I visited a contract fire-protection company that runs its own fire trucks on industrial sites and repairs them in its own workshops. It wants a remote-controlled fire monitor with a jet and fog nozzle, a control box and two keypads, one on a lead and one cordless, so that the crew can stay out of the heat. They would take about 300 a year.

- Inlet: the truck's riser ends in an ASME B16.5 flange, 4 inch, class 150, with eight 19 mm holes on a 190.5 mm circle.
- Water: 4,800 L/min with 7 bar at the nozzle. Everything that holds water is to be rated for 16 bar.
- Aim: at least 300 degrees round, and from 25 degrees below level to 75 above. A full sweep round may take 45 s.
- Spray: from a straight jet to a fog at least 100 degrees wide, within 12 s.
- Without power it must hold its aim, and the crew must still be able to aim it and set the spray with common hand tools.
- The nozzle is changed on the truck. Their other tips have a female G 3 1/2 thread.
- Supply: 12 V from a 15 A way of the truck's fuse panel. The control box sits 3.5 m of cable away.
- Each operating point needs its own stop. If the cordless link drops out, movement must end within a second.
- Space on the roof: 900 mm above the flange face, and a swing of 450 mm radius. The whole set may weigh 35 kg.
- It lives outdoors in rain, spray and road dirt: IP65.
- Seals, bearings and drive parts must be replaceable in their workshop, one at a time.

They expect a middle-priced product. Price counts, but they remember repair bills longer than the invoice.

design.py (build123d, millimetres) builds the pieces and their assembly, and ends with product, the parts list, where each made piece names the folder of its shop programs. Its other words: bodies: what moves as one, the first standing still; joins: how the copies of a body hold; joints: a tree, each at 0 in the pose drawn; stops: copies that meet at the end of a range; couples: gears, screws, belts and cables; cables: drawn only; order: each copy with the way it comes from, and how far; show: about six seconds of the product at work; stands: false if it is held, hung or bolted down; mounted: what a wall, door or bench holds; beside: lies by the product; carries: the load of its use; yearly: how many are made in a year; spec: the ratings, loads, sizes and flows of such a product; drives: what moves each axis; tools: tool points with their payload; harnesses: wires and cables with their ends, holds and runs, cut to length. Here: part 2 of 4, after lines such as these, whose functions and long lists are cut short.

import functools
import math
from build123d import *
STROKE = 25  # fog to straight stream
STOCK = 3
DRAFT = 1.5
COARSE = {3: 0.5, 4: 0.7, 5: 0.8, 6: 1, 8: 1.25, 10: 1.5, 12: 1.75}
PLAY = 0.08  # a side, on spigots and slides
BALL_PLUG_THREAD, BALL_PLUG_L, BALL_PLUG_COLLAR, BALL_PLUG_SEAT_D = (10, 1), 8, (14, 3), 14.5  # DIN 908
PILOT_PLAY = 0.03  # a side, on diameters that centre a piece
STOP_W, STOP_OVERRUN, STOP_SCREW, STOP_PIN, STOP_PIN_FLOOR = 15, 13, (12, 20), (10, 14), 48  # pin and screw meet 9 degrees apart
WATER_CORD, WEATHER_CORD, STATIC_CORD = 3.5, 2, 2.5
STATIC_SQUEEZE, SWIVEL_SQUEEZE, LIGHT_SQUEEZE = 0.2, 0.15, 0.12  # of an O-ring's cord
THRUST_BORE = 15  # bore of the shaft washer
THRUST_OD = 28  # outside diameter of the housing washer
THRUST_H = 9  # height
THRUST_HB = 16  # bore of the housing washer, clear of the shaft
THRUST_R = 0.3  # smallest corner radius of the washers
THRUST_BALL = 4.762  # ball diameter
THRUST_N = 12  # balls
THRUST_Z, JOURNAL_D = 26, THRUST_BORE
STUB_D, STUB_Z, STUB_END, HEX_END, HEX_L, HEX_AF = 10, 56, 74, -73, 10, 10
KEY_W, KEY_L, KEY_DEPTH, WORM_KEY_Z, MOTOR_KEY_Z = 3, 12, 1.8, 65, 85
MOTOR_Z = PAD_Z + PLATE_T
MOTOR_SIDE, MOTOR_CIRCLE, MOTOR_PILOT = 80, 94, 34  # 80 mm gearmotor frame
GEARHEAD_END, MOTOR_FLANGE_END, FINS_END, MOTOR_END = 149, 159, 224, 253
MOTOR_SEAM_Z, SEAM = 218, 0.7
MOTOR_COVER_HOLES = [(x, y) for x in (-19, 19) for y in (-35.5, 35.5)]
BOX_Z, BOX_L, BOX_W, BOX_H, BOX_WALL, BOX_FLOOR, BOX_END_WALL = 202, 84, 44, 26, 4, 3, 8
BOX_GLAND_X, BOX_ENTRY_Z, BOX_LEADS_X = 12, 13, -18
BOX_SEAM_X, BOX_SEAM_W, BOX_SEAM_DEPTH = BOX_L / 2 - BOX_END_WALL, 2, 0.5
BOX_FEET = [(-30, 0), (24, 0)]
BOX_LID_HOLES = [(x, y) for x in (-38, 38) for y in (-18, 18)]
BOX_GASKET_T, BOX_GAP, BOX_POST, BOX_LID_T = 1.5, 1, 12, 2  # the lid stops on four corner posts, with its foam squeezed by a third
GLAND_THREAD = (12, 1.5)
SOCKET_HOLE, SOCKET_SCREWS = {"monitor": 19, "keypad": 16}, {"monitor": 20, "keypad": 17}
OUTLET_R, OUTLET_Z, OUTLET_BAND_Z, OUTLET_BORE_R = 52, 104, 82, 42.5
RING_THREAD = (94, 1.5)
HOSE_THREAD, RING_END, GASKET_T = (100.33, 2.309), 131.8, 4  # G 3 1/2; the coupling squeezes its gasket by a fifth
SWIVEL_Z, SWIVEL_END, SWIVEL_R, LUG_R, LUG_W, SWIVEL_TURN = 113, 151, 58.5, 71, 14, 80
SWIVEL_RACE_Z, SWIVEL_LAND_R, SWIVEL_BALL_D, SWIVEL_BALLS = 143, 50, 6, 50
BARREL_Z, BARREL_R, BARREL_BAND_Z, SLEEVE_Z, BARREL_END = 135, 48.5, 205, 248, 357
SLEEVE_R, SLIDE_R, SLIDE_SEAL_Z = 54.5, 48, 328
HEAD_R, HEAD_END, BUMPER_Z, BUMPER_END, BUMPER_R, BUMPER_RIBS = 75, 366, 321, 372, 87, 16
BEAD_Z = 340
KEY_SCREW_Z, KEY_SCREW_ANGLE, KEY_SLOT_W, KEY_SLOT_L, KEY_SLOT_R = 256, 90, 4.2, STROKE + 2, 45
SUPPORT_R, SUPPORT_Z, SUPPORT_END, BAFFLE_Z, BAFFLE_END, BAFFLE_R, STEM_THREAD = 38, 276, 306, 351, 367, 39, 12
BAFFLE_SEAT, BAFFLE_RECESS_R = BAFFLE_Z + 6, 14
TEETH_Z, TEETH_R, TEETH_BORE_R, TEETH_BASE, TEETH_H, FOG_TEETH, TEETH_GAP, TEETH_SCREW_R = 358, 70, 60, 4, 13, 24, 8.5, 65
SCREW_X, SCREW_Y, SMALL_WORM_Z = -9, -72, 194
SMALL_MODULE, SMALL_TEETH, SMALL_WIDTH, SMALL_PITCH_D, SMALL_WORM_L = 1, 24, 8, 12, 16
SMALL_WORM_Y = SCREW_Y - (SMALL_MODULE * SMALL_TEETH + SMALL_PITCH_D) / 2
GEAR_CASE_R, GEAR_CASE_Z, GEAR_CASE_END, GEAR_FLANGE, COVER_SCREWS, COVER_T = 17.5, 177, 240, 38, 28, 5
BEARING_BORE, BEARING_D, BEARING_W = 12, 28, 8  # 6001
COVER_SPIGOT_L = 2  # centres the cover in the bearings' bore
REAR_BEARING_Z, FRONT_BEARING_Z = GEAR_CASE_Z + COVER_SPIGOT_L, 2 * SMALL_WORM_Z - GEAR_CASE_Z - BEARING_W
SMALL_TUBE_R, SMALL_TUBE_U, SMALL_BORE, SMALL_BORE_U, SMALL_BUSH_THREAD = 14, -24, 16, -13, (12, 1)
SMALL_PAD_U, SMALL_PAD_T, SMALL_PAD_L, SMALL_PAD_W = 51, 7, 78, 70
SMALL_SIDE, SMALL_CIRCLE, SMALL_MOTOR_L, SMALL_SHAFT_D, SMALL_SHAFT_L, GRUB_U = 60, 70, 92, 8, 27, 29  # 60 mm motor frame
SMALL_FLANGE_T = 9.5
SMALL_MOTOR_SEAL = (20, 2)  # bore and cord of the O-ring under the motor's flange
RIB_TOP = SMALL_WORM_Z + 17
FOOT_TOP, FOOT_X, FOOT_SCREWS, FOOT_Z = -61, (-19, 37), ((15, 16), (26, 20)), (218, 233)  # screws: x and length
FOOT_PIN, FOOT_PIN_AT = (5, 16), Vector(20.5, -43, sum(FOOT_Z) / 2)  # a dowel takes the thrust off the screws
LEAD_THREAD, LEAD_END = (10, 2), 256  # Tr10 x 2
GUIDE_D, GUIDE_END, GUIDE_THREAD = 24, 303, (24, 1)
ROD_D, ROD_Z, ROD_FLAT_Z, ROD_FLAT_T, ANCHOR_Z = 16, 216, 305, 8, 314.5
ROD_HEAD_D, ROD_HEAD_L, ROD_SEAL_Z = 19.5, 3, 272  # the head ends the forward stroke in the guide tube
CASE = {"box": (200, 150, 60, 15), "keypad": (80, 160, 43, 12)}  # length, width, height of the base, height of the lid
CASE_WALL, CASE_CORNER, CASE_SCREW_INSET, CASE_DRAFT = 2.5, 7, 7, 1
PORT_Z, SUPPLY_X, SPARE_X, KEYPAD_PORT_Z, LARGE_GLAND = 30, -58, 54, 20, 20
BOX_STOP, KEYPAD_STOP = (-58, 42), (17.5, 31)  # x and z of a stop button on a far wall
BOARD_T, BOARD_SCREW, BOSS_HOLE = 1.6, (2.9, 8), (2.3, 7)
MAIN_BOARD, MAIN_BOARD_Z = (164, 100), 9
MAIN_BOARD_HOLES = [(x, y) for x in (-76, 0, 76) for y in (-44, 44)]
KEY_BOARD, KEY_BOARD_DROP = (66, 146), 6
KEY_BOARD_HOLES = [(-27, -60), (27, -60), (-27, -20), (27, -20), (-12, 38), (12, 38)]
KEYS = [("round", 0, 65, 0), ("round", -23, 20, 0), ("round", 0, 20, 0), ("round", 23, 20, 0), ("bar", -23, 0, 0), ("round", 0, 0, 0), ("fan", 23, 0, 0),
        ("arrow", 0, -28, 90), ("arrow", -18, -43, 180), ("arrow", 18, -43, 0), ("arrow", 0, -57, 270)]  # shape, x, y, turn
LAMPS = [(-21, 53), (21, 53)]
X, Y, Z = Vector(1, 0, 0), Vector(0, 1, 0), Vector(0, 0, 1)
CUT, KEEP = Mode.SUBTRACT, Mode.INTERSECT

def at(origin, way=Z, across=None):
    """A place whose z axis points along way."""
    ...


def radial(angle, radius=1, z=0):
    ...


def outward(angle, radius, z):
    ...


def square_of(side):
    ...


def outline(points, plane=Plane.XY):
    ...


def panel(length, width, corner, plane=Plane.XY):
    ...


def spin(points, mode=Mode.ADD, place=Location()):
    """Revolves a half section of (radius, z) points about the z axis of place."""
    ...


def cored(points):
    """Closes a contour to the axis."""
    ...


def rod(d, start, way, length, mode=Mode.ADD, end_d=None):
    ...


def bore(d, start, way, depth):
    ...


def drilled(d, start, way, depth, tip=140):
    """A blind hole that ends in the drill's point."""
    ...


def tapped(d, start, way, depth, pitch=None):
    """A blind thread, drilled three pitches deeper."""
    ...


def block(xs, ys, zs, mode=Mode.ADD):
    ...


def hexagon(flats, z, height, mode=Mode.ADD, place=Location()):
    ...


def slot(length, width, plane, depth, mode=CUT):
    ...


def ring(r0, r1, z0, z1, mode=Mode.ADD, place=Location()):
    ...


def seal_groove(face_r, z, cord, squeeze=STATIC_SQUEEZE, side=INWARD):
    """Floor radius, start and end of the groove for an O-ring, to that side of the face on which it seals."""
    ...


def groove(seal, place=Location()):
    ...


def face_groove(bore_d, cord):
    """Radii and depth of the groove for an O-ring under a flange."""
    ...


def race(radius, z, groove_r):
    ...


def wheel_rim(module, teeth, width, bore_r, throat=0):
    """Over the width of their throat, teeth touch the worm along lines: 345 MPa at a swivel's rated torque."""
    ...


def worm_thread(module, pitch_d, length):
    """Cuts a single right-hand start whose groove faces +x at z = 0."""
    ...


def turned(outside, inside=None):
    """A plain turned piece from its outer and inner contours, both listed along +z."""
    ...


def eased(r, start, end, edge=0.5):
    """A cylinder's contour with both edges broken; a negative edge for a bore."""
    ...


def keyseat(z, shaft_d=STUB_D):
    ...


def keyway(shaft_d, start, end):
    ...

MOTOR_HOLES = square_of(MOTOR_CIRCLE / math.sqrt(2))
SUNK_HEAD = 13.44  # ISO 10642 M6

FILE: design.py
def terminal_room(z):
    """The inside of a terminal box, clear of its four corner posts."""
    with BuildSketch(Plane.XY.offset(z)) as room:
        with Locations(((BOX_WALL - BOX_END_WALL) / 2, 0)):
            Rectangle(BOX_L - BOX_WALL - BOX_END_WALL, BOX_W - 2 * BOX_WALL)
        chamfer(room.vertices().group_by(Axis.X)[0], 8.5)
        chamfer(room.vertices().group_by(Axis.X)[-1], 6)
        fillet(room.vertices(), 5.5)
    return room.sketch


def terminal_rim(z, wider=0, clear=0):
    """A terminal box's outline without its corner posts."""
    with BuildSketch(Plane.XY.offset(z)) as rim:
        Rectangle(BOX_L + 2 * wider, BOX_W + 2 * wider)
        chamfer(rim.vertices(), BOX_POST + 2 * wider + clear)
    return rim.sketch


def terminal_box(gland_sides, socket):
    with BuildPart() as box:
        extrude(panel(BOX_L, BOX_W, 4), BOX_H + BOX_GAP)
        extrude(terminal_rim(BOX_H, 1), BOX_GAP, mode=CUT)
        extrude(terminal_room(BOX_FLOOR), BOX_H, mode=CUT)
        with Locations(*((BOX_SEAM_X, side * BOX_W / 2) for side in (-1, 1))):
            Box(BOX_SEAM_W, 2 * BOX_SEAM_DEPTH, 3 * BOX_H, mode=CUT)
        bore(12, (BOX_LEADS_X, 0), Z, BOX_FLOOR)
        for place in BOX_FEET:
            bore(4.5, place, Z, BOX_FLOOR)
        for x, y in BOX_LID_HOLES:
            tapped(3, (x, y, BOX_H + BOX_GAP), -Z, 7)
        for side in gland_sides:
            bore(GLAND_THREAD[0], (BOX_GLAND_X, 0, BOX_ENTRY_Z), Y * side, BOX_W)
        bore(8, (0, 0, BOX_ENTRY_Z), -X, BOX_L)
        if socket:
            bore(SOCKET_HOLE["monitor"], (0, 0, BOX_H / 2), X, BOX_L)
            for y, z in square_of(SOCKET_SCREWS["monitor"]):
                tapped(3, (BOX_L / 2, y, BOX_H / 2 + z), -X, 5)
    return box.part


def make_pan_terminal_box():
    return terminal_box([-1], socket=True)


def make_tilt_terminal_box():
    return terminal_box([-1, 1], socket=False)


def make_terminal_gasket():
    with BuildPart() as gasket:
        extrude(terminal_rim(0, clear=0.3), BOX_GASKET_T)
        extrude(terminal_room(0), BOX_GASKET_T, mode=CUT)
    return gasket.part


def make_terminal_lid():
    with BuildPart() as lid:
        extrude(panel(BOX_L, BOX_W, 4), BOX_LID_T)
        for place in BOX_LID_HOLES:
            bore(3.4, place, Z, BOX_LID_T)
    return lid.part


# ================================================================ nozzle
RING_START = OUTLET_Z - 13
RING_OUTSIDE = [(RING_THREAD[0] / 2 - 1, RING_START), (RING_THREAD[0] / 2, RING_START + 1), (RING_THREAD[0] / 2, OUTLET_Z - 3), (45.8, OUTLET_Z - 3), (45.8, OUTLET_Z),
                *eased(OUTLET_R - 0.5, OUTLET_Z, OUTLET_Z + 3), (48.4, OUTLET_Z + 3), (48.4, OUTLET_Z + 7), (HOSE_THREAD[0] / 2, OUTLET_Z + 7),
                (HOSE_THREAD[0] / 2, RING_END - 1.5), (HOSE_THREAD[0] / 2 - 1.5, RING_END)]
RING_INSIDE = eased(OUTLET_BORE_R, RING_START, RING_END, -0.5)


def make_outlet_ring():
    return turned(RING_OUTSIDE, RING_INSIDE)


GASKET_R = 51
SWIVEL_OUTSIDE = [(SWIVEL_R - 2, SWIVEL_Z), (LUG_R - 2, SWIVEL_Z + 6), (LUG_R, SWIVEL_Z + 9), (LUG_R, SWIVEL_END - 6), (LUG_R - 2, SWIVEL_END - 4), (SWIVEL_R - 3, SWIVEL_END)]
SWIVEL_INSIDE = [(HOSE_THREAD[0] / 2 + 0.5, SWIVEL_Z), (HOSE_THREAD[0] / 2, SWIVEL_Z + 0.5), (HOSE_THREAD[0] / 2, BARREL_Z - 5), (GASKET_R + 0.3, BARREL_Z - 5),
                 (GASKET_R + 0.3, BARREL_Z), (SWIVEL_LAND_R, BARREL_Z), (SWIVEL_LAND_R, SWIVEL_END - 0.5), (SWIVEL_LAND_R + 0.5, SWIVEL_END)]
SWIVEL_RACE = (SWIVEL_LAND_R, SWIVEL_RACE_Z, SWIVEL_BALL_D / 2 + 0.03)


def swivel_outline():
    with BuildSketch(Plane.XY.offset(SWIVEL_Z)) as sketch:
        Circle(SWIVEL_R)
        with PolarLocations(SWIVEL_R - 5, 3):
            RectangleRounded(2 * (LUG_R - SWIVEL_R + 4.5), LUG_W, 4)
        fillet([v for v in sketch.vertices() if abs(math.hypot(v.X, v.Y) - SWIVEL_R) < 0.01], 8.5)
    return sketch.sketch


def make_swivel_coupling():
    with BuildPart() as coupling:
        add(turned(SWIVEL_OUTSIDE, SWIVEL_INSIDE))
        extrude(swivel_outline(), SWIVEL_END - SWIVEL_Z, mode=KEEP)
        race(*SWIVEL_RACE)
        bore(8, (0, 0, SWIVEL_RACE_Z), -X, LUG_R)
    return coupling.part


def make_coupling_gasket():
    with BuildPart() as gasket:
        ring(OUTLET_BORE_R + 0.5, GASKET_R, 0, GASKET_T)
    return gasket.part


BARREL_OUTSIDE = [(SWIVEL_LAND_R - 0.6, BARREL_Z), (SWIVEL_LAND_R - PLAY, BARREL_Z + 0.5), (SWIVEL_LAND_R - PLAY, SWIVEL_END + 0.5), (53, SWIVEL_END + 0.5), (53, 158),
                  (BARREL_R, 166), (BARREL_R, BARREL_BAND_Z - 4), (SLEEVE_R - 1.5, BARREL_BAND_Z), (SLEEVE_R - 1.5, BARREL_BAND_Z + 5), (SLEEVE_R, BARREL_BAND_Z + 6.5),
                  (SLEEVE_R, SLEEVE_Z - 1), (SLEEVE_R - 1, SLEEVE_Z), (SLIDE_R - PLAY, SLEEVE_Z), (SLIDE_R - PLAY, BARREL_END - 1), (SLIDE_R - 0.6, BARREL_END)]
BARREL_INSIDE = [(OUTLET_BORE_R + 0.5, BARREL_Z), (OUTLET_BORE_R, BARREL_Z + 0.5), (OUTLET_BORE_R, 150), (SUPPORT_R + 0.5, 185), (SUPPORT_R + 0.5, SUPPORT_Z - 2),
                 (SUPPORT_R, SUPPORT_Z), (SUPPORT_R, SUPPORT_END), (36, SUPPORT_END), (36, BARREL_END - 10), (43, BARREL_END - 1.7), (46, BARREL_END)]
SLIDE_SEAL = (SLIDE_R, SLIDE_SEAL_Z, WATER_CORD, LIGHT_SQUEEZE)
KEY_SLOT = Plane(outward(KEY_SCREW_ANGLE, KEY_SLOT_R, KEY_SCREW_Z + STROKE / 2))


def make_barrel():
    with BuildPart() as barrel:
        add(turned(BARREL_OUTSIDE, BARREL_INSIDE))
        race(*SWIVEL_RACE)
        groove(SLIDE_SEAL)
        slot(KEY_SLOT_L + KEY_SLOT_W, KEY_SLOT_W, KEY_SLOT, 5)
        for x, length in FOOT_SCREWS:
            for z in FOOT_Z:
                tapped(5, (x, FOOT_TOP, z), Y, length + 1.5)
        drilled(FOOT_PIN[0], FOOT_PIN_AT - Y * FOOT_PIN[1], Y, FOOT_PIN[1] + 0.5)
    return barrel.part


BEAD = [(HEAD_R, BEAD_Z), (HEAD_R + 0.8, BEAD_Z), (HEAD_R + 0.8, BEAD_Z + 1), (HEAD_R, BEAD_Z + 2.5)]  # holds the bumper
PATTERN_OUTSIDE = [(SLEEVE_R - 1, SLEEVE_Z), (SLEEVE_R, SLEEVE_Z + 1), (SLEEVE_R, 296), (59.5, 300), (59.5, 304), (71, 311), (HEAD_R - 2, 311), (HEAD_R, 313),
                   *BEAD, (HEAD_R, HEAD_END - 1), (HEAD_R - 1, HEAD_END)]
PATTERN_INSIDE = [(SLIDE_R + 1, SLEEVE_Z), (SLIDE_R, SLEEVE_Z + 2), (SLIDE_R, TEETH_Z - 3), (TEETH_BORE_R, TEETH_Z), (TEETH_R, TEETH_Z), (TEETH_R, HEAD_END - 0.5), (TEETH_R + 0.5, HEAD_END)]
ANCHOR_SEAT, ANCHOR_W = SCREW_Y + ROD_FLAT_T / 2, 24
TEETH_SCREWS = [radial(angle, TEETH_SCREW_R, TEETH_Z) for angle in range(0, 360, 90)]


def anchor_pocket():
    return panel(ANCHOR_W, 30, 4.5, Plane(origin=(SCREW_X, ANCHOR_SEAT, BUMPER_Z - 15), x_dir=X, z_dir=-Y))


def make_pattern_sleeve():
    with BuildPart() as part:
        add(turned(PATTERN_OUTSIDE, PATTERN_INSIDE))
        extrude(anchor_pocket(), 10, mode=CUT)
        tapped(6, (SCREW_X, ANCHOR_SEAT, ANCHOR_Z), Y, 10)
        bore(6, (0, 0, KEY_SCREW_Z), radial(KEY_SCREW_ANGLE), HEAD_R)
        for place in TEETH_SCREWS:
            tapped(3, place, -Z, 7)
    return part.part


def make_bumper():
    rim_z, step_z = BUMPER_END - 18, BUMPER_Z + 19
    with BuildPart() as bumper:
        spin([(HEAD_R, BUMPER_Z), (HEAD_R + 4, BUMPER_Z), (HEAD_R + 5.5, BUMPER_Z + 1.5), (HEAD_R + 6, step_z), (HEAD_R + 8, step_z + 1), (HEAD_R + 8.3, rim_z - 1), (BUMPER_R - 1, rim_z),
              (BUMPER_R - 0.3, rim_z + 1.5), (BUMPER_R, BUMPER_END - 4), (BUMPER_R - 1, BUMPER_END - 1.2), (BUMPER_R - 3.5, BUMPER_END), (TEETH_R + 2, BUMPER_END), (TEETH_R + 1, HEAD_END),
              (HEAD_R, HEAD_END), *BEAD[::-1]])
        with BuildPart(mode=Mode.PRIVATE) as rib:
            loft([panel(2 * reach, width, 2, Plane(origin=(HEAD_R + 1 + reach, 0, z))) for reach, width, z in ((3, 7, BUMPER_Z + 0.5), (4.8, 10, BUMPER_Z + 4), (5.2, 11, rim_z + 2))], ruled=True)
        with PolarLocations(0, BUMPER_RIBS, start_angle=14):
            add(rib.part)
    return bumper.part


def make_fog_tooth_ring():
    with BuildPart() as teeth:
        ring(TEETH_BORE_R, TEETH_R - 0.2, TEETH_Z, TEETH_Z + TEETH_H)
        with BuildSketch(Plane.XY.offset(TEETH_Z + TEETH_BASE)):
            with PolarLocations(TEETH_SCREW_R, FOG_TEETH):
                Rectangle(16, TEETH_GAP)
        extrude(amount=TEETH_H, mode=CUT)
        for place in TEETH_SCREWS:
            bore(3.4, place, Z, TEETH_BASE)
    return teeth.part


SUPPORT_OUTSIDE = eased(SUPPORT_R + 0.045, SUPPORT_Z, SUPPORT_END, 0.8)
SUPPORT_INSIDE = eased(STEM_THREAD / 2 + 0.05, SUPPORT_Z, SUPPORT_END, -0.5)


def support_windows():
    """Three water passages between the vanes."""
    with BuildSketch(Plane.XY.offset(SUPPORT_Z)) as windows:
        Circle(SUPPORT_R - 2.5)
        Circle(11, mode=CUT)
        with PolarLocations(SUPPORT_R / 2, 3):
            Rectangle(SUPPORT_R, 4, mode=CUT)
        fillet(windows.vertices(), 5.5)
    return windows.sketch


def make_stem_support():
    with BuildPart() as support:
        add(turned(SUPPORT_OUTSIDE, SUPPORT_INSIDE))
        extrude(support_windows(), SUPPORT_END - SUPPORT_Z, mode=CUT)
    return support.part


STEM_TAIL, STEM_THREAD_L = 15, 18
STEM_OUTSIDE = [(STEM_THREAD / 2 - 1.2, SUPPORT_Z - STEM_TAIL), (STEM_THREAD / 2, SUPPORT_Z - STEM_TAIL + 1.2), (STEM_THREAD / 2, SUPPORT_END), *eased(9, SUPPORT_END, BAFFLE_Z),
                (STEM_THREAD / 2, BAFFLE_Z), (STEM_THREAD / 2, BAFFLE_SEAT + STEM_TAIL - 1.2), (STEM_THREAD / 2 - 1.2, BAFFLE_SEAT + STEM_TAIL)]
STEM_THREADS = [(end, end + side * STEM_THREAD_L) for end, side in ((STEM_OUTSIDE[0][1], 1), (STEM_OUTSIDE[-1][1], -1))]
# The 8.8 mm gap between baffle and barrel lip, 2250 mm2, passes 4800 L/min at 7 bar. Its cone of 120 degrees grazes the teeth and clears the bumper;
# run forward, the sleeve turns it into a jet through the 2460 mm2 round the baffle.
BAFFLE_OUTSIDE = [(18, BAFFLE_Z), (BAFFLE_R, BAFFLE_END - 3.9), (BAFFLE_R, BAFFLE_END - 1), (BAFFLE_R - 1, BAFFLE_END)]
BAFFLE_INSIDE = [*eased(STEM_THREAD / 2 + 0.05, BAFFLE_Z, BAFFLE_SEAT, -0.5), (BAFFLE_RECESS_R, BAFFLE_SEAT), (BAFFLE_RECESS_R, BAFFLE_END - 0.5), (BAFFLE_RECESS_R + 0.5, BAFFLE_END)]


def make_stem():
    return turned(STEM_OUTSIDE)


def make_baffle():
    return turned(BAFFLE_OUTSIDE, BAFFLE_INSIDE)


# ================================================================ nozzle actuator
SMALL_WORM_AT = Vector(SCREW_X, SMALL_WORM_Y, SMALL_WORM_Z)
SMALL_MOTOR_HOLES = square_of(SMALL_CIRCLE / math.sqrt(2))
SMALL_MOTOR_GROOVE = face_groove(*SMALL_MOTOR_SEAL)
GEAR_STOCK, SMALL_TUBE_BLEND = 2, 8


@functools.cache
def gear_housing_casting():
    """Parted in the plane of its worm."""
    parting = Plane(origin=(SCREW_X, SCREW_Y, SMALL_WORM_Z))
    up, down = GEAR_CASE_END + GEAR_STOCK - SMALL_WORM_Z, SMALL_WORM_Z - GEAR_CASE_Z + GEAR_STOCK
    level = Plane.XY.offset(SMALL_WORM_Z)
    with BuildPart() as pad:
        x0, x1 = SCREW_X + SMALL_PAD_U - SMALL_PAD_T - 0.5, SCREW_X + SMALL_PAD_U + GEAR_STOCK + 0.5
        y0, y1 = SMALL_WORM_Y - SMALL_PAD_L / 2, SMALL_WORM_Y + SMALL_PAD_L / 2
        extrude(outline([(x0, y0), (x1, y0), (x1, y1), (x0, y1)], level), SMALL_PAD_W / 2, both=True, taper=DRAFT)
        fillet([edge for edge in pad.edges() if abs(edge.center().Z - SMALL_WORM_Z) > SMALL_PAD_W / 2 - 1 and edge.length < 2 * SMALL_PAD_T], 4)
    with BuildPart() as casting:
        rod(2 * GEAR_CASE_R + 1.5, parting.origin, Z, up, end_d=2 * GEAR_CASE_R - 1)
        loft([panel(GEAR_FLANGE + 1, GEAR_FLANGE + 1, 5.5, parting), panel(GEAR_FLANGE, GEAR_FLANGE, 5, parting.offset(-down))])
        end, root = SMALL_TUBE_U - GEAR_STOCK, SMALL_PAD_U - SMALL_PAD_T + 0.6
        with BuildSketch(Plane(origin=SMALL_WORM_AT)) as tube:  # the worm tube blends into the pad
            add(outline([(end - 0.6, 0), (end, SMALL_TUBE_R), (root, SMALL_TUBE_R), (root, SMALL_TUBE_R + SMALL_TUBE_BLEND + 1), (SMALL_PAD_U - 2, 0)]))
            fillet(tube.vertices().sort_by_distance((root, SMALL_TUBE_R))[0], SMALL_TUBE_BLEND)
        revolve(tube.sketch, Axis(SMALL_WORM_AT, X))
        add(pad.part)
        loft([panel(length, width, width / 2 - 0.5, Plane(origin=(SCREW_X + 14, SMALL_WORM_Y, z))) for length, width, z in ((43, 13, SMALL_WORM_Z), (41, 11, RIB_TOP))])
        foot = [(FOOT_X[0], FOOT_TOP - STOCK), (FOOT_X[1], FOOT_TOP - STOCK), (FOOT_X[1], -38), (16, -48), (0, -51), (FOOT_X[0], -47)]
        extrude(outline(foot, level), up, dir=Z, taper=DRAFT)
    return casting.part


def make_gear_housing():
    axis, pad, far = Vector(SCREW_X, SCREW_Y, 0), SMALL_WORM_AT + X * SMALL_PAD_U, SMALL_WORM_AT + X * SMALL_TUBE_U
    inner, outer, depth = SMALL_MOTOR_GROOVE
    with BuildPart() as case:
        add(gear_housing_casting())
        block((-45, 40), (-100, -30), (GEAR_CASE_END, GEAR_CASE_END + 5), CUT)
        block((-45, 20), (-100, -30), (GEAR_CASE_Z - 5, GEAR_CASE_Z), CUT)
        bore(120, pad, X, 5)
        bore(2 * SMALL_TUBE_R + 2, far, -X, 5)
        bore(2 * SLEEVE_R, (0, 0, SMALL_WORM_Z - 20), Z, 80)  # saddle
        spin(cored([(BEARING_D / 2 + 0.5, GEAR_CASE_Z), (BEARING_D / 2, GEAR_CASE_Z + 0.5), (BEARING_D / 2, FRONT_BEARING_Z + BEARING_W)]), CUT, at(axis))
        bore(GUIDE_THREAD[0] - GUIDE_THREAD[1], axis + Z * GEAR_CASE_END, -Z, 35)
        bore(GUIDE_THREAD[0], axis + Z * GEAR_CASE_END, -Z, 14)
        bore(SMALL_BORE, pad, -X, SMALL_PAD_U - SMALL_BORE_U)
        ring(inner, outer, 0, depth, CUT, at(pad, -X))
        bore(SMALL_BUSH_THREAD[0], far, X, 12)
        bore(5, (SCREW_X + GRUB_U, SMALL_WORM_Y, RIB_TOP), -Z, 12)  # the key reaches the worm's set screw here; a membrane in its plug passes the 5 cm3 that the rod sweeps
        for x, y in square_of(COVER_SCREWS):
            tapped(4, axis + (x, y, GEAR_CASE_Z), Z, 6.2)
        for y, z in SMALL_MOTOR_HOLES:
            bore(4, pad + (0, y, z), -X, SMALL_PAD_T + 1)
        for x, _ in FOOT_SCREWS:
            for z in FOOT_Z:
                bore(5.5, (x, FOOT_TOP, z), Y, 25)
                bore(10, (x, FOOT_TOP, z), -Y, 5)
        drilled(FOOT_PIN[0], FOOT_PIN_AT, -Y, FOOT_PIN[1] + 0.5, 118)
    return case.part


# The collar is centred on the lead screw's pilot and the cover on the bearings' bore: together they stray 0.06 of the collar's play
COLLAR_D, COLLAR_PLAY, COLLAR_SOCKET = 16, 0.15, (8, 5)
COLLAR_SEAL = (COLLAR_D / 2, GEAR_CASE_Z - 2, 1.5, SWIVEL_SQUEEZE)
COVER_H, COVER_SPIGOT_R, COVER_RELIEF, COVER_LEAD_IN = COVER_T + COVER_SPIGOT_L, BEARING_D / 2 - PILOT_PLAY, (23, 0.5), 0.6


def make_gear_cover():
    with BuildPart() as cover:
        extrude(panel(GEAR_FLANGE, GEAR_FLANGE, 5), COVER_T)
        rod(2 * COVER_SPIGOT_R, (0, 0, COVER_T), Z, COVER_SPIGOT_L)
        floor = COVER_H - COVER_RELIEF[1]
        spin(cored([(COLLAR_D / 2, 0), (COLLAR_D / 2, floor - COVER_LEAD_IN), (COLLAR_D / 2 + COVER_LEAD_IN, floor), (COVER_RELIEF[0] / 2, floor), (COVER_RELIEF[0] / 2, COVER_H)]), CUT)
        for place in square_of(COVER_SCREWS):
            bore(4.5, place, Z, COVER_T)
    return cover.part


COLLAR_Z = GEAR_CASE_Z - COVER_T - 1
COLLAR_OUTSIDE = eased(COLLAR_D / 2 - COLLAR_PLAY, COLLAR_Z, REAR_BEARING_Z, 0.3)


def make_screw_collar():
    with BuildPart() as collar:
        add(turned(COLLAR_OUTSIDE))
        bore(4.5, (0, 0, COLLAR_Z), Z, 10)
        bore(COLLAR_SOCKET[0], (0, 0, REAR_BEARING_Z), -Z, COLLAR_SOCKET[1])
        groove(COLLAR_SEAL)
    return collar.part


LEAD_SHOULDER = FRONT_BEARING_Z + BEARING_W
LEAD_PILOT_R, LEAD_START, LEAD_TAPPED = COLLAR_SOCKET[0] / 2 - PILOT_PLAY, REAR_BEARING_Z - COLLAR_SOCKET[1] + 0.5, 9.7
LEAD_RELIEF = [(3.7, LEAD_SHOULDER + 2), (3.7, LEAD_SHOULDER + 6)]
LEAD_OUTSIDE = [(LEAD_PILOT_R - 0.4, LEAD_START), (LEAD_PILOT_R, LEAD_START + 0.4), (LEAD_PILOT_R, REAR_BEARING_Z + 0.5), (BEARING_BORE / 2 - 0.5, REAR_BEARING_Z + 0.5),
                (BEARING_BORE / 2, REAR_BEARING_Z + 1.3), (BEARING_BORE / 2, LEAD_SHOULDER), (7.75, LEAD_SHOULDER), (7.75, LEAD_SHOULDER + 2),
                *LEAD_RELIEF, (LEAD_THREAD[0] / 2, LEAD_SHOULDER + 6), (LEAD_THREAD[0] / 2, LEAD_END - 1.3), (3.7, LEAD_END)]


def make_lead_screw():
    with BuildPart() as screw:
        add(turned(LEAD_OUTSIDE))
        slot(KEY_L, KEY_W, keyseat(SMALL_WORM_Z, BEARING_BORE), 3)
        tapped(4, (0, 0, LEAD_START), Z, LEAD_TAPPED)
    return screw.part


WHEEL_HUB_Z, WHEEL_HUB_R = (REAR_BEARING_Z + BEARING_W, FRONT_BEARING_Z), 8.5
WHEEL_INSIDE = eased(BEARING_BORE / 2, *WHEEL_HUB_Z, -0.4)


def make_nozzle_wheel():
    with BuildPart() as wheel:
        add(turned(eased(WHEEL_HUB_R, *WHEEL_HUB_Z, 0.3), WHEEL_INSIDE))
        add(Pos(0, 0, SMALL_WORM_Z) * wheel_rim(SMALL_MODULE, SMALL_TEETH, SMALL_WIDTH, WHEEL_HUB_R - 0.5))
        keyway(BEARING_BORE, *WHEEL_HUB_Z)
    return wheel.part


SMALL_TIP_R, SMALL_JOURNAL_D, SMALL_WORM_END = SMALL_PITCH_D / 2 + SMALL_MODULE, 6, SMALL_PAD_U - 7
OVERRIDE_AF, OVERRIDE_L, OVERRIDE_END = 5, 5, SMALL_TUBE_U - 9.5  # a hexagon to set the pattern without power
SMALL_WORM_OUTSIDE = [(2.4, OVERRIDE_END), (SMALL_JOURNAL_D / 2 - 0.025, OVERRIDE_END + 0.5), (SMALL_JOURNAL_D / 2 - 0.025, SMALL_BORE_U), (4.6, SMALL_BORE_U), (4.6, -SMALL_WORM_L / 2),
                      (SMALL_TIP_R, 1 - SMALL_WORM_L / 2), (SMALL_TIP_R, SMALL_WORM_L / 2 - 1), (4.6, SMALL_WORM_L / 2), (4.6, 16), (SMALL_TIP_R, 16),
                      (SMALL_TIP_R, SMALL_WORM_END - 0.5), (SMALL_TIP_R - 0.5, SMALL_WORM_END)]
SMALL_SOCKET_L = 22


def make_nozzle_worm():
    with BuildPart() as worm:
        add(turned(SMALL_WORM_OUTSIDE))
        worm_thread(SMALL_MODULE, SMALL_PITCH_D, SMALL_WORM_L)
        drilled(SMALL_SHAFT_D, (0, 0, SMALL_WORM_END), -Z, SMALL_SOCKET_L)
        bore(4, (0, 0, GRUB_U), Y, 10)
        with BuildSketch(Plane.XY.offset(OVERRIDE_END)):
            Circle(SMALL_JOURNAL_D)
            RegularPolygon(OVERRIDE_AF / 2, 6, major_radius=False, mode=CUT)
        extrude(amount=OVERRIDE_L, mode=CUT)
    return worm.part


BUSH_HEAD_AF, BUSH_HEAD_H, SMALL_WORM_SEAL = 14, 4, (SMALL_JOURNAL_D, 10, 2)
SMALL_BUSH_OUTSIDE = [(7, -BUSH_HEAD_H), (7.8, 0.8 - BUSH_HEAD_H), (7.8, 0), (5.2, 0), (5.2, 2), (SMALL_BUSH_THREAD[0] / 2, 2), (SMALL_BUSH_THREAD[0] / 2, 10), (5.3, 10.7)]


def make_nozzle_worm_bush():
    with BuildPart() as bush:
        add(turned(SMALL_BUSH_OUTSIDE))
        hexagon(BUSH_HEAD_AF, -BUSH_HEAD_H, 20, KEEP)
        bore(SMALL_JOURNAL_D, (0, 0, -BUSH_HEAD_H), Z, 20)
        bore(SMALL_WORM_SEAL[1], (0, 0, -BUSH_HEAD_H), Z, SMALL_WORM_SEAL[2])
    return bush.part


GUIDE_Z = GEAR_CASE_END - 11
GUIDE_OUTSIDE = [(GUIDE_THREAD[0] / 2 - 0.7, GUIDE_Z), (GUIDE_THREAD[0] / 2, GUIDE_Z + 0.7), (GUIDE_THREAD[0] / 2, GEAR_CASE_END - 2), (11.2, GEAR_CASE_END - 2), (11.2, GEAR_CASE_END),
                 (GUIDE_D / 2 + 1.5, GEAR_CASE_END), (GUIDE_D / 2 + 1.5, GEAR_CASE_END + 4), (GUIDE_D / 2, GEAR_CASE_END + 5.5), (GUIDE_D / 2, GUIDE_END - 1), (GUIDE_D / 2 - 1, GUIDE_END)]
GUIDE_STOP, GUIDE_ROOM_R = ROD_Z + ROD_HEAD_L + STROKE, ROD_HEAD_D / 2 + 0.25
GUIDE_INSIDE = [(GUIDE_ROOM_R + 0.3, GUIDE_Z), (GUIDE_ROOM_R, GUIDE_Z + 0.3), (GUIDE_ROOM_R, GUIDE_STOP), *eased(ROD_D / 2, GUIDE_STOP, GUIDE_END, -0.5)]


def make_guide_tube():
    return turned(GUIDE_OUTSIDE, GUIDE_INSIDE)


ROD_END, ROD_THREAD_L = BUMPER_Z - 0.5, LEAD_END - ROD_Z + 3
ROD_OUTSIDE = [*eased(ROD_HEAD_D / 2, ROD_Z, ROD_Z + ROD_HEAD_L, 0.3), (ROD_D / 2 - 0.05, ROD_Z + ROD_HEAD_L), (ROD_D / 2 - 0.05, ROD_END - 0.5), (ROD_D / 2 - 0.55, ROD_END)]
ROD_SEAL = (ROD_D / 2, ROD_SEAL_Z, 1.5, LIGHT_SQUEEZE)


def make_push_rod():
    with BuildPart() as part:
        add(turned(ROD_OUTSIDE))
        groove(ROD_SEAL)
        tapped(LEAD_THREAD[0], (0, 0, ROD_Z), Z, ROD_THREAD_L, LEAD_THREAD[1])
        for side in (-1, 1):
            block((-ROD_D, ROD_D), (side * ROD_FLAT_T / 2, side * ROD_D), (ROD_FLAT_Z, ROD_END), CUT)
        bore(6.1, (0, -ROD_D, ANCHOR_Z), Y, 2 * ROD_D)
    return part.part


# ================================================================ control box and keypads
CASE_POST_D, LID_GRIP, LID_BEAD, FACE_PLATE_T = 12.4, 8, (1, 2.5), 0.5
CASE_GASKET_T, CASE_GAP, CASE_STOP_D = 2, 1.25, 7.4  # a lid stops on collars round its screws, with its foam squeezed by 37%
CASE_INSERT_L = 10  # M4 inserts at both ends of each corner post: above for the lid, below to fix the case
CASE_SLOPE = math.tan(math.radians(CASE_DRAFT))


def case_screws(kind):
    length, width, _, _ = CASE[kind]
    return [(x * (length / 2 - CASE_SCREW_INSET), y * (width / 2 - CASE_SCREW_INSET)) for x in (-1, 1) for y in (-1, 1)]


def port(kind, x, side, z):
    """A place on the outside of a case's drafted front (-1) or rear (1) wall."""
    _, width, height, _ = CASE[kind]
    return at((x, side * (width / 2 - (height - z) * CASE_SLOPE), z), (0, side, -CASE_SLOPE), X)


SUPPLY_PORT, KEYPAD_SOCKET_PORT, SPARE_PORT = (port("box", x, -1, PORT_Z) for x in (SUPPLY_X, 0, SPARE_X))
MONITOR_PORT, KEYPAD_PORT = port("box", 0, 1, PORT_Z), port("keypad", 0, 1, KEYPAD_PORT_Z)
BOX_STOP_PORT, KEYPAD_STOP_PORT = (port(kind, x, 1, z) for kind, (x, z) in (("box", BOX_STOP), ("keypad", KEYPAD_STOP)))

def tray(kind, rim, floor, inset=0):
    """A drafted body from a case's rim to its floor."""
    length, width, _, _ = CASE[kind]
    sections = [panel(length - 2 * less, width - 2 * less, CASE_CORNER - less, Plane.XY.offset(z)) for z, less in ((rim, inset), (floor, inset + abs(rim - floor) * CASE_SLOPE))]
    with BuildPart() as body:
        loft(sections, ruled=True)
        fillet(body.edges().group_by(Axis.Z)[0 if floor < rim else -1], 0.8 if inset else 2)
    return body.part


def enclosure(kind, ports):
    height = CASE[kind][2]
    with BuildPart() as case:
        add(tray(kind, height, 0))
        add(tray(kind, height, CASE_WALL, CASE_WALL), mode=CUT)
        for x, y in case_screws(kind):
            corner = Vector(x + math.copysign(5, x), y + math.copysign(5, y))
            loft([panel(side, side, side / 2 - 5, Plane(origin=corner + Z * z)) for side, z in ((21.4, 2), (20.2, height))])
        add(tray(kind, height, 0), mode=KEEP)
        for x, y in case_screws(kind):
            bore(4, (x, y, 0), Z, CASE_INSERT_L)
            bore(4, (x, y, height), -Z, CASE_INSERT_L)
        if kind == "box":  # board bosses
            for x, y in MAIN_BOARD_HOLES:
                rod(6.3, (x, y, 2), Z, MAIN_BOARD_Z - 2, end_d=6)
                bore(BOSS_HOLE[0], (x, y, MAIN_BOARD_Z), -Z, BOSS_HOLE[1])
        for place, d in ports:
            spin(cored([(d / 2, -CASE_WALL - 1), (d / 2, 1)]), CUT, place)
    return case.part


def make_control_box():
    return enclosure("box", [(SUPPLY_PORT, 12.2), (SPARE_PORT, 12.2), (BOX_STOP_PORT, 12.2), (MONITOR_PORT, LARGE_GLAND + 0.2), (KEYPAD_SOCKET_PORT, SOCKET_HOLE["keypad"] + 0.2),
                             *((KEYPAD_SOCKET_PORT * Pos(x, y), 3.4) for x, y in square_of(SOCKET_SCREWS["keypad"]))])


def make_cordless_case():
    return enclosure("keypad", [(KEYPAD_PORT, 12.2)])


def make_tethered_case():
    return enclosure("keypad", [(KEYPAD_PORT, 12.2), (KEYPAD_STOP_PORT, 12.2)])


def key_shapes(z, grown=0):
    with BuildSketch(Plane.XY.offset(z)) as keys:
        for shape, x, y, turn in KEYS:
            with BuildSketch(mode=Mode.PRIVATE) as key:
                if shape == "round":
                    Circle(5.7 + grown)
                elif shape == "bar":
                    RectangleRounded(7 + 2 * grown, 13 + 2 * grown, 1.5 + grown)
                else:
                    if shape == "fan":
                        Trapezoid(17 + 3.3 * grown, 11 + 2 * grown, 62, rotation=180)
                    else:
                        RegularPolygon(4.8 + grown, 3, major_radius=False)
                    fillet(key.vertices(), 1.8 + grown)
            with Locations((x, y)):
                add(key.sketch, rotation=turn)
    return keys.sketch


def lid(kind):
    length, width, _, height = CASE[kind]
    ceiling = height - CASE_WALL
    with BuildPart() as part:
        add(tray(kind, 0, height))
        if kind == "box":
            extrude(panel(length + 2 * LID_BEAD[0], width + 2 * LID_BEAD[0], CASE_CORNER + LID_BEAD[0]), LID_BEAD[1])
        add(tray(kind, 0, ceiling, CASE_WALL), mode=CUT)
        for x, y in case_screws(kind):
            rod(CASE_POST_D - 0.5, (x, y, 0), Z, ceiling + 0.5, end_d=CASE_POST_D)
            rod(8.4, (x, y, LID_GRIP), Z, height - LID_GRIP, CUT, end_d=8.7)
            rod(CASE_STOP_D, (x, y, 0), -Z, CASE_GAP, end_d=CASE_STOP_D - 0.1)
            rod(4.8, (x, y, -CASE_GAP), Z, LID_GRIP + CASE_GAP, CUT, end_d=4.5)
        if kind == "keypad":
            extrude(key_shapes(ceiling, 0.3), CASE_WALL, mode=CUT)
            for x, y in LAMPS:
                bore(4, (x, y, ceiling), Z, CASE_WALL)
            for x, y in KEY_BOARD_HOLES:
                rod(5.8, (x, y, ceiling - KEY_BOARD_DROP), Z, KEY_BOARD_DROP + 0.5, end_d=6)
                bore(BOSS_HOLE[0], (x, y, ceiling - KEY_BOARD_DROP), Z, BOSS_HOLE[1])
    return part.part


def make_control_box_lid():
    return lid("box")


def make_keypad_lid():
    return lid("keypad")


def case_gasket(kind):
    length, width, _, _ = CASE[kind]
    with BuildPart() as gasket:
        with BuildSketch() as frame:
            RectangleRounded(length - 0.4, width - 0.4, CASE_CORNER - 0.2)
            Rectangle(length - 7, width - 7, mode=CUT)
            with Locations(*case_screws(kind)):
                Circle(CASE_POST_D / 2)
                Circle(CASE_STOP_D / 2 + 0.2, mode=CUT)
            fillet(frame.face().inner_wires().sort_by(SortBy.LENGTH)[-1].vertices().filter_by(lambda v: min(length / 2 - abs(v.X), width / 2 - abs(v.Y)) < 3.6), 1)
        extrude(amount=CASE_GASKET_T)
    return gasket.part


def make_control_box_gasket():
    return case_gasket("box")


def make_keypad_gasket():
    return case_gasket("keypad")


def make_face_plate():
    length, width, _, _ = CASE["keypad"]
    with BuildPart() as plate:
        with BuildSketch():
            Rectangle(length - 6, width - 6)
            with Locations(*case_screws("keypad")):
                Circle(6.2, mode=CUT)
            with Locations(*LAMPS):
                Circle(2.2, mode=CUT)
        extrude(amount=FACE_PLATE_T)
        extrude(key_shapes(0, 0.4), FACE_PLATE_T, mode=CUT)
    return plate.part


def key_board_outline(z=0, less=0):
    with BuildSketch(Plane.XY.offset(z)) as sketch:
        Rectangle(KEY_BOARD[0] - 2 * less, KEY_BOARD[1] - 2 * less)
        chamfer(sketch.vertices(), 10 - 0.6 * less)
    return sketch.sketch


MAT_WEB, KEY_H, SWITCH_H = 1, 4, 1.5


def make_key_mat():
    """Its web lies against the lid at z = 0, its rim stands on the board, and a stud under each key presses a switch."""
    with BuildPart() as mat:
        extrude(key_board_outline(), -KEY_BOARD_DROP)
        extrude(key_board_outline(-MAT_WEB, 1.4), -KEY_BOARD_DROP, mode=CUT)
        extrude(key_shapes(0), KEY_H)
        for _, x, y, _ in KEYS:
            rod(3.5, (x, y, -MAT_WEB), -Z, KEY_BOARD_DROP - MAT_WEB - SWITCH_H - 0.3, end_d=3)
        for place in KEY_BOARD_HOLES + LAMPS:
            bore(6.4, place, -Z, MAT_WEB)
    return mat.part


def key_board():
    with BuildPart() as board:
        extrude(key_board_outline(), BOARD_T)
        for place in KEY_BOARD_HOLES:
            bore(3.2, place, Z, BOARD_T)
    return board.part


def make_tethered_board():
    return key_board()


def make_cordless_board():
    return key_board()


def make_control_board():
    with BuildPart() as board:
        Box(*MAIN_BOARD, BOARD_T, align=(Align.CENTER, Align.CENTER, Align.MIN))
        for place in MAIN_BOARD_HOLES:
            bore(3.2, place, Z, BOARD_T)
    return board.part


# ================================================================ motors
def make_gearmotor():
    half = MOTOR_SIDE / 2
    with BuildPart() as motor:
        for start, end in ((MOTOR_Z, GEARHEAD_END), (GEARHEAD_END, MOTOR_FLANGE_END)):
            with BuildPart() as stage:
                extrude(panel(MOTOR_SIDE, MOTOR_SIDE, 6, Plane.XY.offset(start)), end - start)
                chamfer(stage.edges().filter_by(Plane.XY), 0.7)
        with BuildSketch(Plane.XY.offset(MOTOR_FLANGE_END)):  # finned shell, and the seat of the terminal box
            Circle(half - 2)
            RectangleRounded(MOTOR_SIDE, BOX_W, 1.5)
            RectangleRounded(BOX_W + 2, MOTOR_SIDE, 3)
        extrude(amount=FINS_END - MOTOR_FLANGE_END)
        spin(cored([(half - 2.5, FINS_END), (half - 3, MOTOR_END - 1.2), (half - 4.2, MOTOR_END)]))
        extrude(panel(30, MOTOR_SIDE - 4, 2, Plane.XY.offset(FINS_END)), MOTOR_END - FINS_END - 1.5)
        block((0, half), (-BOX_W / 2, BOX_W / 2), (FINS_END, BOX_Z + BOX_L / 2))
        with BuildSketch(Plane.XY.offset(MOTOR_FLANGE_END + 1)):
            with PolarLocations(half, 3, start_angle=90, angular_range=270):
                with GridLocations(1, 4.4, 1, 7):
                    Rectangle(7, 2.2)
        extrude(amount=MOTOR_END - MOTOR_FLANGE_END - 5, mode=CUT)
        with BuildSketch(Plane.XY.offset(MOTOR_SEAM_Z)):  # seam between shell and rear cover
            Rectangle(MOTOR_SIDE, MOTOR_SIDE)
            Circle(half - 2 - SEAM, mode=CUT)
            with Locations((SEAM, 0)):
                Rectangle(MOTOR_SIDE, BOX_W - 2 * SEAM, mode=CUT)
            RectangleRounded(BOX_W + 2 - 2 * SEAM, MOTOR_SIDE - 2 * SEAM, 3 - SEAM, mode=CUT)
        extrude(amount=SEAM, mode=CUT)
        for x, y in MOTOR_COVER_HOLES:
            bore(8.6, (x, y, FINS_END), Z, MOTOR_END - FINS_END)
            bore(4, (x, y, FINS_END), -Z, 10)
        for x, y in MOTOR_HOLES:
            bore(5.5, (x, y, MOTOR_Z), Z, MOTOR_FLANGE_END - MOTOR_Z)
        for z, _ in BOX_FEET:
            bore(4, (half, 0, BOX_Z + z), -X, 7)
        rod(10, (half, 0, BOX_Z + BOX_LEADS_X), X, 2)
        rod(MOTOR_PILOT - 0.05, (0, 0, MOTOR_Z), -Z, 4)
        bore(JOURNAL_D + 0.06, (0, 0, MOTOR_Z - 4), Z, 24)
    return motor.part


def make_gearmotor_shaft():
    with BuildPart() as shaft:
        spin(cored([(STUB_D / 2 - 0.5, STUB_END + 2), (STUB_D / 2 - 0.01, STUB_END + 2.5), (STUB_D / 2 - 0.01, MOTOR_Z - 14), (JOURNAL_D / 2, MOTOR_Z - 14), (JOURNAL_D / 2, MOTOR_Z + 19.9)]))
        slot(KEY_L, KEY_W, keyseat(MOTOR_KEY_Z), 3)
    return shaft.part


NOZZLE_GLAND = at((-37, -12, SMALL_MOTOR_L + 3), -Y, X)
SMALL_BELL_Z, SMALL_BOX_Z, SMALL_BOX_TOP, SMALL_BOX_W, SMALL_LID_T = SMALL_MOTOR_L - 16, (9, SMALL_MOTOR_L - 20), -SMALL_SIDE / 2 - 14, 32, 4
SMALL_LID_SCREWS = [at((SMALL_BOX_TOP + 1.5, y, z), -X) for y in (-12, 12) for z in (18, 64)]


def make_nozzle_motor():
    half = SMALL_SIDE / 2
    with BuildPart() as motor:
        extrude(panel(SMALL_SIDE, SMALL_SIDE, 5), SMALL_FLANGE_T)
        with BuildSketch(Plane.XY.offset(SMALL_FLANGE_T)):
            Circle(half - 1.5)
            RectangleRounded(SMALL_SIDE, 30, 1.5)
            RectangleRounded(30, SMALL_SIDE, 1.5)
            with PolarLocations(half, 3, start_angle=270, angular_range=270):
                with GridLocations(1, 5, 1, 5):
                    Rectangle(5, 2.4, mode=CUT)
        extrude(amount=SMALL_BELL_Z - SMALL_FLANGE_T)
        spin(cored([(half - 2 - SEAM, SMALL_BELL_Z), (half - 2, SMALL_BELL_Z + SEAM), (half - 2, SMALL_MOTOR_L - 2), (half - 4, SMALL_MOTOR_L)]))
        with BuildSketch(Plane.XY.offset(SMALL_BELL_Z + SEAM)):  # ribs of the end bell
            with PolarLocations(half - 2.5, 3, start_angle=270, angular_range=270):
                RectangleRounded(5, 12, 1)
        extrude(amount=SMALL_MOTOR_L - SMALL_BELL_Z - 3)
        with BuildPart() as terminals:
            block((SMALL_BOX_TOP, -half + 4), (-SMALL_BOX_W / 2, SMALL_BOX_W / 2), SMALL_BOX_Z)
            chamfer(terminals.faces().sort_by(Axis.X)[0].edges(), 3)
            with BuildSketch(Plane(origin=(SMALL_BOX_TOP + SMALL_LID_T, 0, sum(SMALL_BOX_Z) / 2), x_dir=Y, z_dir=X)):  # seam of the lid
                Rectangle(SMALL_BOX_W, SMALL_MOTOR_L)
                Rectangle(SMALL_BOX_W - 2 * SEAM, SMALL_BOX_Z[1] - SMALL_BOX_Z[0] - 2 * SEAM, mode=CUT)
            extrude(amount=SEAM, mode=CUT)
            for seat in map(Plane, SMALL_LID_SCREWS):
                bore(6.4, seat.origin, seat.z_dir, SMALL_LID_T)
                bore(3, seat.origin, -seat.z_dir, 8)
        gland = Plane(NOZZLE_GLAND)
        knee = gland.origin + Y * 12
        rod(14, knee, -Z, 24)
        hexagon(15, 16, 5, place=at(knee, -Z, Y))
        with Locations(knee):
            Sphere(7.6)
        rod(14, knee, -Y, 14)
        hexagon(16, 0, 11, place=NOZZLE_GLAND)
        spin(cored([(7.5, 11), (7, 15), (4.5, 18)]), place=NOZZLE_GLAND)
        for place in SMALL_MOTOR_HOLES:
            bore(4.5, place, Z, SMALL_FLANGE_T)
        rod(SMALL_BORE - 0.05, (0, 0), -Z, 3)
        bore(SMALL_SHAFT_D + 0.04, (0, 0, -3), Z, 23)
    return motor.part


def make_nozzle_motor_shaft():
    with BuildPart() as shaft:
        spin(cored(eased(SMALL_SHAFT_D / 2 - 0.01, -SMALL_SHAFT_L, 19.9)))
        block((-5, 5), (SMALL_SHAFT_D / 2 - 1, 5), (-SMALL_SHAFT_L, -10), CUT)
    return shaft.part


# ================================================================ standard parts
CAP_HEADS = {3: (5.5, 2.5), 4: (7, 3), 5: (8.5, 4), 6: (10, 5)}  # ISO 4762: head, key
BUTTON_HEADS = {3: (5.7, 1.65, 2), 4: (7.6, 2.2, 2.5), 6: (10.5, 3.3, 4)}  # ISO 7380: head, height, key
PAN_HEADS = {2.9: (5.5, 2.4), 3: (5.6, 2.4), 4: (8, 3.1)}  # ISO 7045 and 7049: head, height
DOG_POINTS = {6: (4, 3), 8: (5.5, 4), 12: (8.5, 6)}  # ISO 4028 and DIN 561: diameter, length
STOP_HEAD = (16, 9)  # DIN 561 M12: flats, height
NUTS = {3: (5.5, 2.4), 12: (18, 10.8, 3.6)}  # ISO 4032 and ISO 7040: flats, height, nylon collar
GLANDS = {12: (15, 21, 18), 20: (24, 28, 26)}  # flats, height, locknut's flats
GLAND_RIBS, GLAND_NECK_L = 3, 9
CLIP_BAND, CLIP_REACH = 1.2, 11
LINK_CABLE, NOZZLE_CABLE, SENSOR_CABLE, MONITOR_CABLE, KEYPAD_CABLE, SUPPLY_CABLE = 7, 6, 5, 11, 7, 7
SENSOR_L, PLUG_L, INLINE_L, TERMINAL_L, SOCKET_BACK = 40, 56, 30, 21, 10
KNEE = at((-11, 0, 14), -X)  # the outlet of an elbow gland
BATTERY_BOX = (48, 67, 18.5)


def shank(d, length):
    return [(0.38 * d, -length), (d / 2, 0.12 * d - length), (d / 2, 0)]


@functools.cache
def cap_screw(d, length):
    head, key = CAP_HEADS[d]
    with BuildPart() as screw:
        spin(cored([*shank(d, length), (head / 2, 0), (head / 2, 0.9 * d), (0.45 * head, d)]))
        hexagon(key, 0.45 * d, d, CUT)
    return screw.part


@functools.cache
def button_screw(d, length):
    head, height, key = BUTTON_HEADS[d]
    with BuildPart() as screw:
        spin(cored([*shank(d, length), (head / 2, 0), (head / 2, 0.2 * height), (0.42 * head, 0.65 * height), (0.28 * head, height)]))
        hexagon(key, 0.35 * height, height, CUT)
    return screw.part


@functools.cache
def sunk_screw(d, length):
    with BuildPart() as screw:
        spin(cored([*shank(d, length)[:2], (d / 2, (d - SUNK_HEAD) / 2), (SUNK_HEAD / 2, 0)]))
        hexagon(4, 0, -2.5, CUT)
    return screw.part


@functools.cache
def pan_screw(d, length):
    head, height = PAN_HEADS[d]
    thread = shank(d, length) if d in COARSE else [(0.3, -length), (d / 2, 0.8 * d - length), (d / 2, 0)]
    with BuildPart() as screw:
        spin(cored([*thread, (head / 2, 0), (head / 2, 0.45 * height), (0.43 * head, 0.8 * height), (0.3 * head, height)]))
        with Locations((0, 0, height)):
            for turn in (0, 90):
                Box(0.5 * head, 0.2 * d, 1.2 * height, rotation=(0, 0, turn), mode=CUT)
    return screw.part


def dog_shank(d, length):
    tip, reach = DOG_POINTS[d]
    return [(tip / 2, -length), (tip / 2, reach - length), (d / 2, reach + 0.6 - length), (d / 2, 0)]


@functools.cache
def set_screw(d, length, dog=False):
    with BuildPart() as screw:
        spin(cored(dog_shank(d, length) if dog else [(d / 2 - 0.6, -length), (d / 2, 0.6 - length), (d / 2, 0)]))
        hexagon(d / 2, 0, -0.39 * min(d, length), CUT)
    return screw.part


@functools.cache
def stop_screw():
    with BuildPart() as screw:
        spin(cored(dog_shank(*STOP_SCREW)))
        hexagon(STOP_HEAD[0], 0, STOP_HEAD[1])
    return screw.part


@functools.cache
def ball_plug():
    collar, height = BALL_PLUG_COLLAR
    with BuildPart() as plug:
        spin(cored([*shank(BALL_PLUG_THREAD[0], BALL_PLUG_L), (collar / 2, 0), (collar / 2, height - 0.5), (collar / 2 - 0.5, height)]))
        hexagon(5, height, -5, CUT)
    return plug.part


@functools.cache
def nut(d, flats, height, collar=0):
    with BuildPart() as part:
        hexagon(flats, 0, height)
        if collar:
            rod(0.94 * flats, (0, 0, height), Z, collar, end_d=0.8 * flats)
        bore(d, (0, 0), Z, height + collar)
    return part.part


@functools.cache
def ball(d):
    with BuildPart() as part:
        Sphere(d / 2)
    return part.part


@functools.cache
def dowel(d, length):
    return turned(eased(d / 2, 0, length, d / 10))


@functools.cache
def magnet(d, length):
    return turned(eased(d / 2, 0, length, 0.2))


@functools.cache
def bush(inside, outside, length):
    return turned(eased(outside / 2, 0, length, 0.3), eased(inside / 2, 0, length, -0.3))


@functools.cache
def washer(inside, outside, thickness):
    with BuildPart() as part:
        ring(inside / 2, outside / 2, 0, thickness)
    return part.part


def ring_size(seal):
    """Bore and cord of the O-ring for a groove."""
    face_r, floor = seal[0], seal_groove(*seal)[0]
    return round(4 * floor) / 2 if floor < face_r else math.floor(2 * face_r), seal[2]


@functools.cache
def o_ring(bore_d, cord):
    with BuildPart() as part:
        Torus((bore_d + cord) / 2, cord / 2)
    return part.part


@functools.cache
def lip_seal(shaft_d, outside, width):
    """Its lip is drawn 0.15 into the shaft."""
    r, rim = shaft_d / 2, outside / 2
    return turned([(rim, 0), (rim, width)], [(r + 0.5, 0), (r - 0.15, 0.7 * width), (r + 0.4, 0.85 * width), (r + 1, 0.4 * width), (rim - 0.8, 0.4 * width), (rim - 0.8, width)])


@functools.cache
def parallel_key():
    with BuildPart() as key:
        slot(KEY_L, KEY_W, Plane.XY, KEY_W, Mode.ADD)
    return key.part


def thrust_helper(bore, outside):
    with BuildPart() as washer:
        Cylinder(outside / 2, (THRUST_H - 0.55 * THRUST_BALL) / 2, align=(Align.CENTER, Align.CENTER, Align.MIN))
        Cylinder(bore / 2, THRUST_H, mode=Mode.SUBTRACT)
        fillet(washer.edges().filter_by(GeomType.CIRCLE).group_by(Axis.Z)[0], THRUST_R)
        with Locations((0, 0, THRUST_H / 2 + 0.02 * THRUST_BALL - 0.02)):
            Torus((THRUST_BORE + THRUST_OD) / 4, 0.52 * THRUST_BALL, mode=Mode.SUBTRACT)  # the groove that the balls run in
    return washer.part


def make_thrust_housing_washer():
    return thrust_helper(THRUST_HB, THRUST_OD)


def make_thrust_balls():
    with BuildPart() as balls:
        Cylinder((THRUST_BORE + THRUST_OD) / 4 + 0.58 * THRUST_BALL, 0.35 * THRUST_BALL)  # the cage
        Cylinder((THRUST_BORE + THRUST_OD) / 4 - 0.58 * THRUST_BALL, THRUST_H, mode=Mode.SUBTRACT)
        with PolarLocations((THRUST_BORE + THRUST_OD) / 4, THRUST_N):
            Sphere(THRUST_BALL / 2)
    return Pos(0, 0, THRUST_H / 2) * balls.part


def make_thrust_shaft_washer():
    return Location((0, 0, THRUST_H), (180, 0, 0)) * thrust_helper(THRUST_BORE, THRUST_OD - 0.2)


@functools.cache
def bearing_ring(inner):
    """6001; the outer ring is drawn with its balls and seals."""
    return bush(BEARING_BORE, 17.1, BEARING_W) if inner else bush(17.2, BEARING_D, BEARING_W)


NIPPLE_HEAD = [(3, 3), (2.45, 4.4), (2.45, 5.8), (3.25, 6.8), (3.25, 7.9), (1.6, 10.5)]


@functools.cache
def grease_nipple():
    with BuildPart() as nipple:
        spin(cored([(2.4, -5.5), (3, -4.9), *NIPPLE_HEAD]))
        hexagon(7, 0, 3)
        bore(2.5, (0, 0, 3), -Z, 9)
    return nipple.part


@functools.cache
def nipple_cap():
    with BuildPart() as cap:
        spin(cored([(4.8, 4.4), (4.8, 11), (3.6, 13)]))
        spin(cored(NIPPLE_HEAD), CUT)
    return cap.part


@functools.cache
def hex_plug(d, flats, length, height=4):
    with BuildPart() as plug:
        spin(cored(shank(d, length)))
        hexagon(flats, 0, height)
    return plug.part


@functools.cache
def gland(d, cable):
    flats, height, _ = GLANDS[d]
    with BuildPart() as part:
        spin(cored([(d / 2 - 0.7, -7), (d / 2, -6.3), (d / 2, 0), (flats / 2, 0), (flats / 2, 1), (d / 2, 1), (d / 2, 7), (0.48 * flats, 7), (0.48 * flats, 0.72 * height),
                    (0.43 * flats, 0.89 * height), (0.32 * flats, height)]))
        hexagon(flats, 1, 4)
        hexagon(flats, 6.5, 0.68 * height - 6.5)
        bore(cable or 6, (0, 0, height), -Z, height + 7 if cable else 2)
    return part.part


def ribbed_gland():
    pitch, radius = GLAND_NECK_L / GLAND_RIBS, GLANDS[12][0] / 2
    with BuildPart() as part:
        spin(cored([(5.3, -7), (6, -6.3), (6, 0), (radius - 1, 0), (radius - 1, GLAND_NECK_L)]))
        for k in range(GLAND_RIBS):
            spin(cored(eased(radius + 0.5, k * pitch, k * pitch + 2)))
        add(Pos(0, 0, GLAND_NECK_L) * gland(12, NOZZLE_CABLE))
        bore(NOZZLE_CABLE, (0, 0, GLAND_NECK_L), -Z, 2 * GLAND_NECK_L)
    return part.part


def elbow_gland():
    with BuildPart() as part:
        spin(cored([(5.3, -7), (6, -6.3), (6, 0), (7, 0), (7, KNEE.position.Z)]))
        hexagon(GLANDS[12][0], 0, 5)
        with Locations((0, 0, KNEE.position.Z)):
            Sphere(7.6)
        rod(14, (0, 0, KNEE.position.Z), -X, -KNEE.position.X)
        add(KNEE * gland(12, LINK_CABLE))
        with BuildLine(mode=Mode.PRIVATE) as path:
            FilletPolyline((0, 0, -8), (0, 0, KNEE.position.Z), KNEE.position - X * 10, radius=7)
        add(Solid.sweep(Face(Wire.make_circle(4.2, Plane.XY.offset(-8))), path.wire()), mode=CUT)
    return part.part


@functools.cache
def grommet():
    return turned([(5.5, -BOX_WALL - 1.5), (5.5, -BOX_WALL), (4, -BOX_WALL), (4, 0), (5.5, 0), (5.5, 1.5)], [(SENSOR_CABLE / 2, -BOX_WALL - 1.5), (SENSOR_CABLE / 2, 1.5)])


@functools.cache
def p_clip(cable, screw):
    """The screw stands at the origin, and the cable runs along y."""
    eye = (-CLIP_REACH, cable / 2 + CLIP_BAND)
    with BuildPart() as clip:
        with BuildSketch(Plane.XZ):
            with Locations((-CLIP_REACH, 0)):
                Rectangle(CLIP_REACH + 4.5, 2 * CLIP_BAND, align=Align.MIN)
            with Locations(eye):
                Circle(cable / 2 + CLIP_BAND)
                Circle(cable / 2, mode=CUT)
        extrude(amount=4.5, both=True)
        bore(screw + 0.3, (0, 0), Z, 3)
    return clip.part


@functools.cache
def limit_sensor():
    with BuildPart() as sensor:
        spin(cored([(5.3, -9), (6, -8.3), (6, 0), (7.5, 0), (7.5, SENSOR_L - 7), (6.5, SENSOR_L - 2.5), (4.5, SENSOR_L)]))
        for flats, z, height in ((17, 0, 10), (16, 13, 5), (16, 22, 9)):
            hexagon(flats, z, height, place=Rot(0, 0, 30))
    return sensor.part
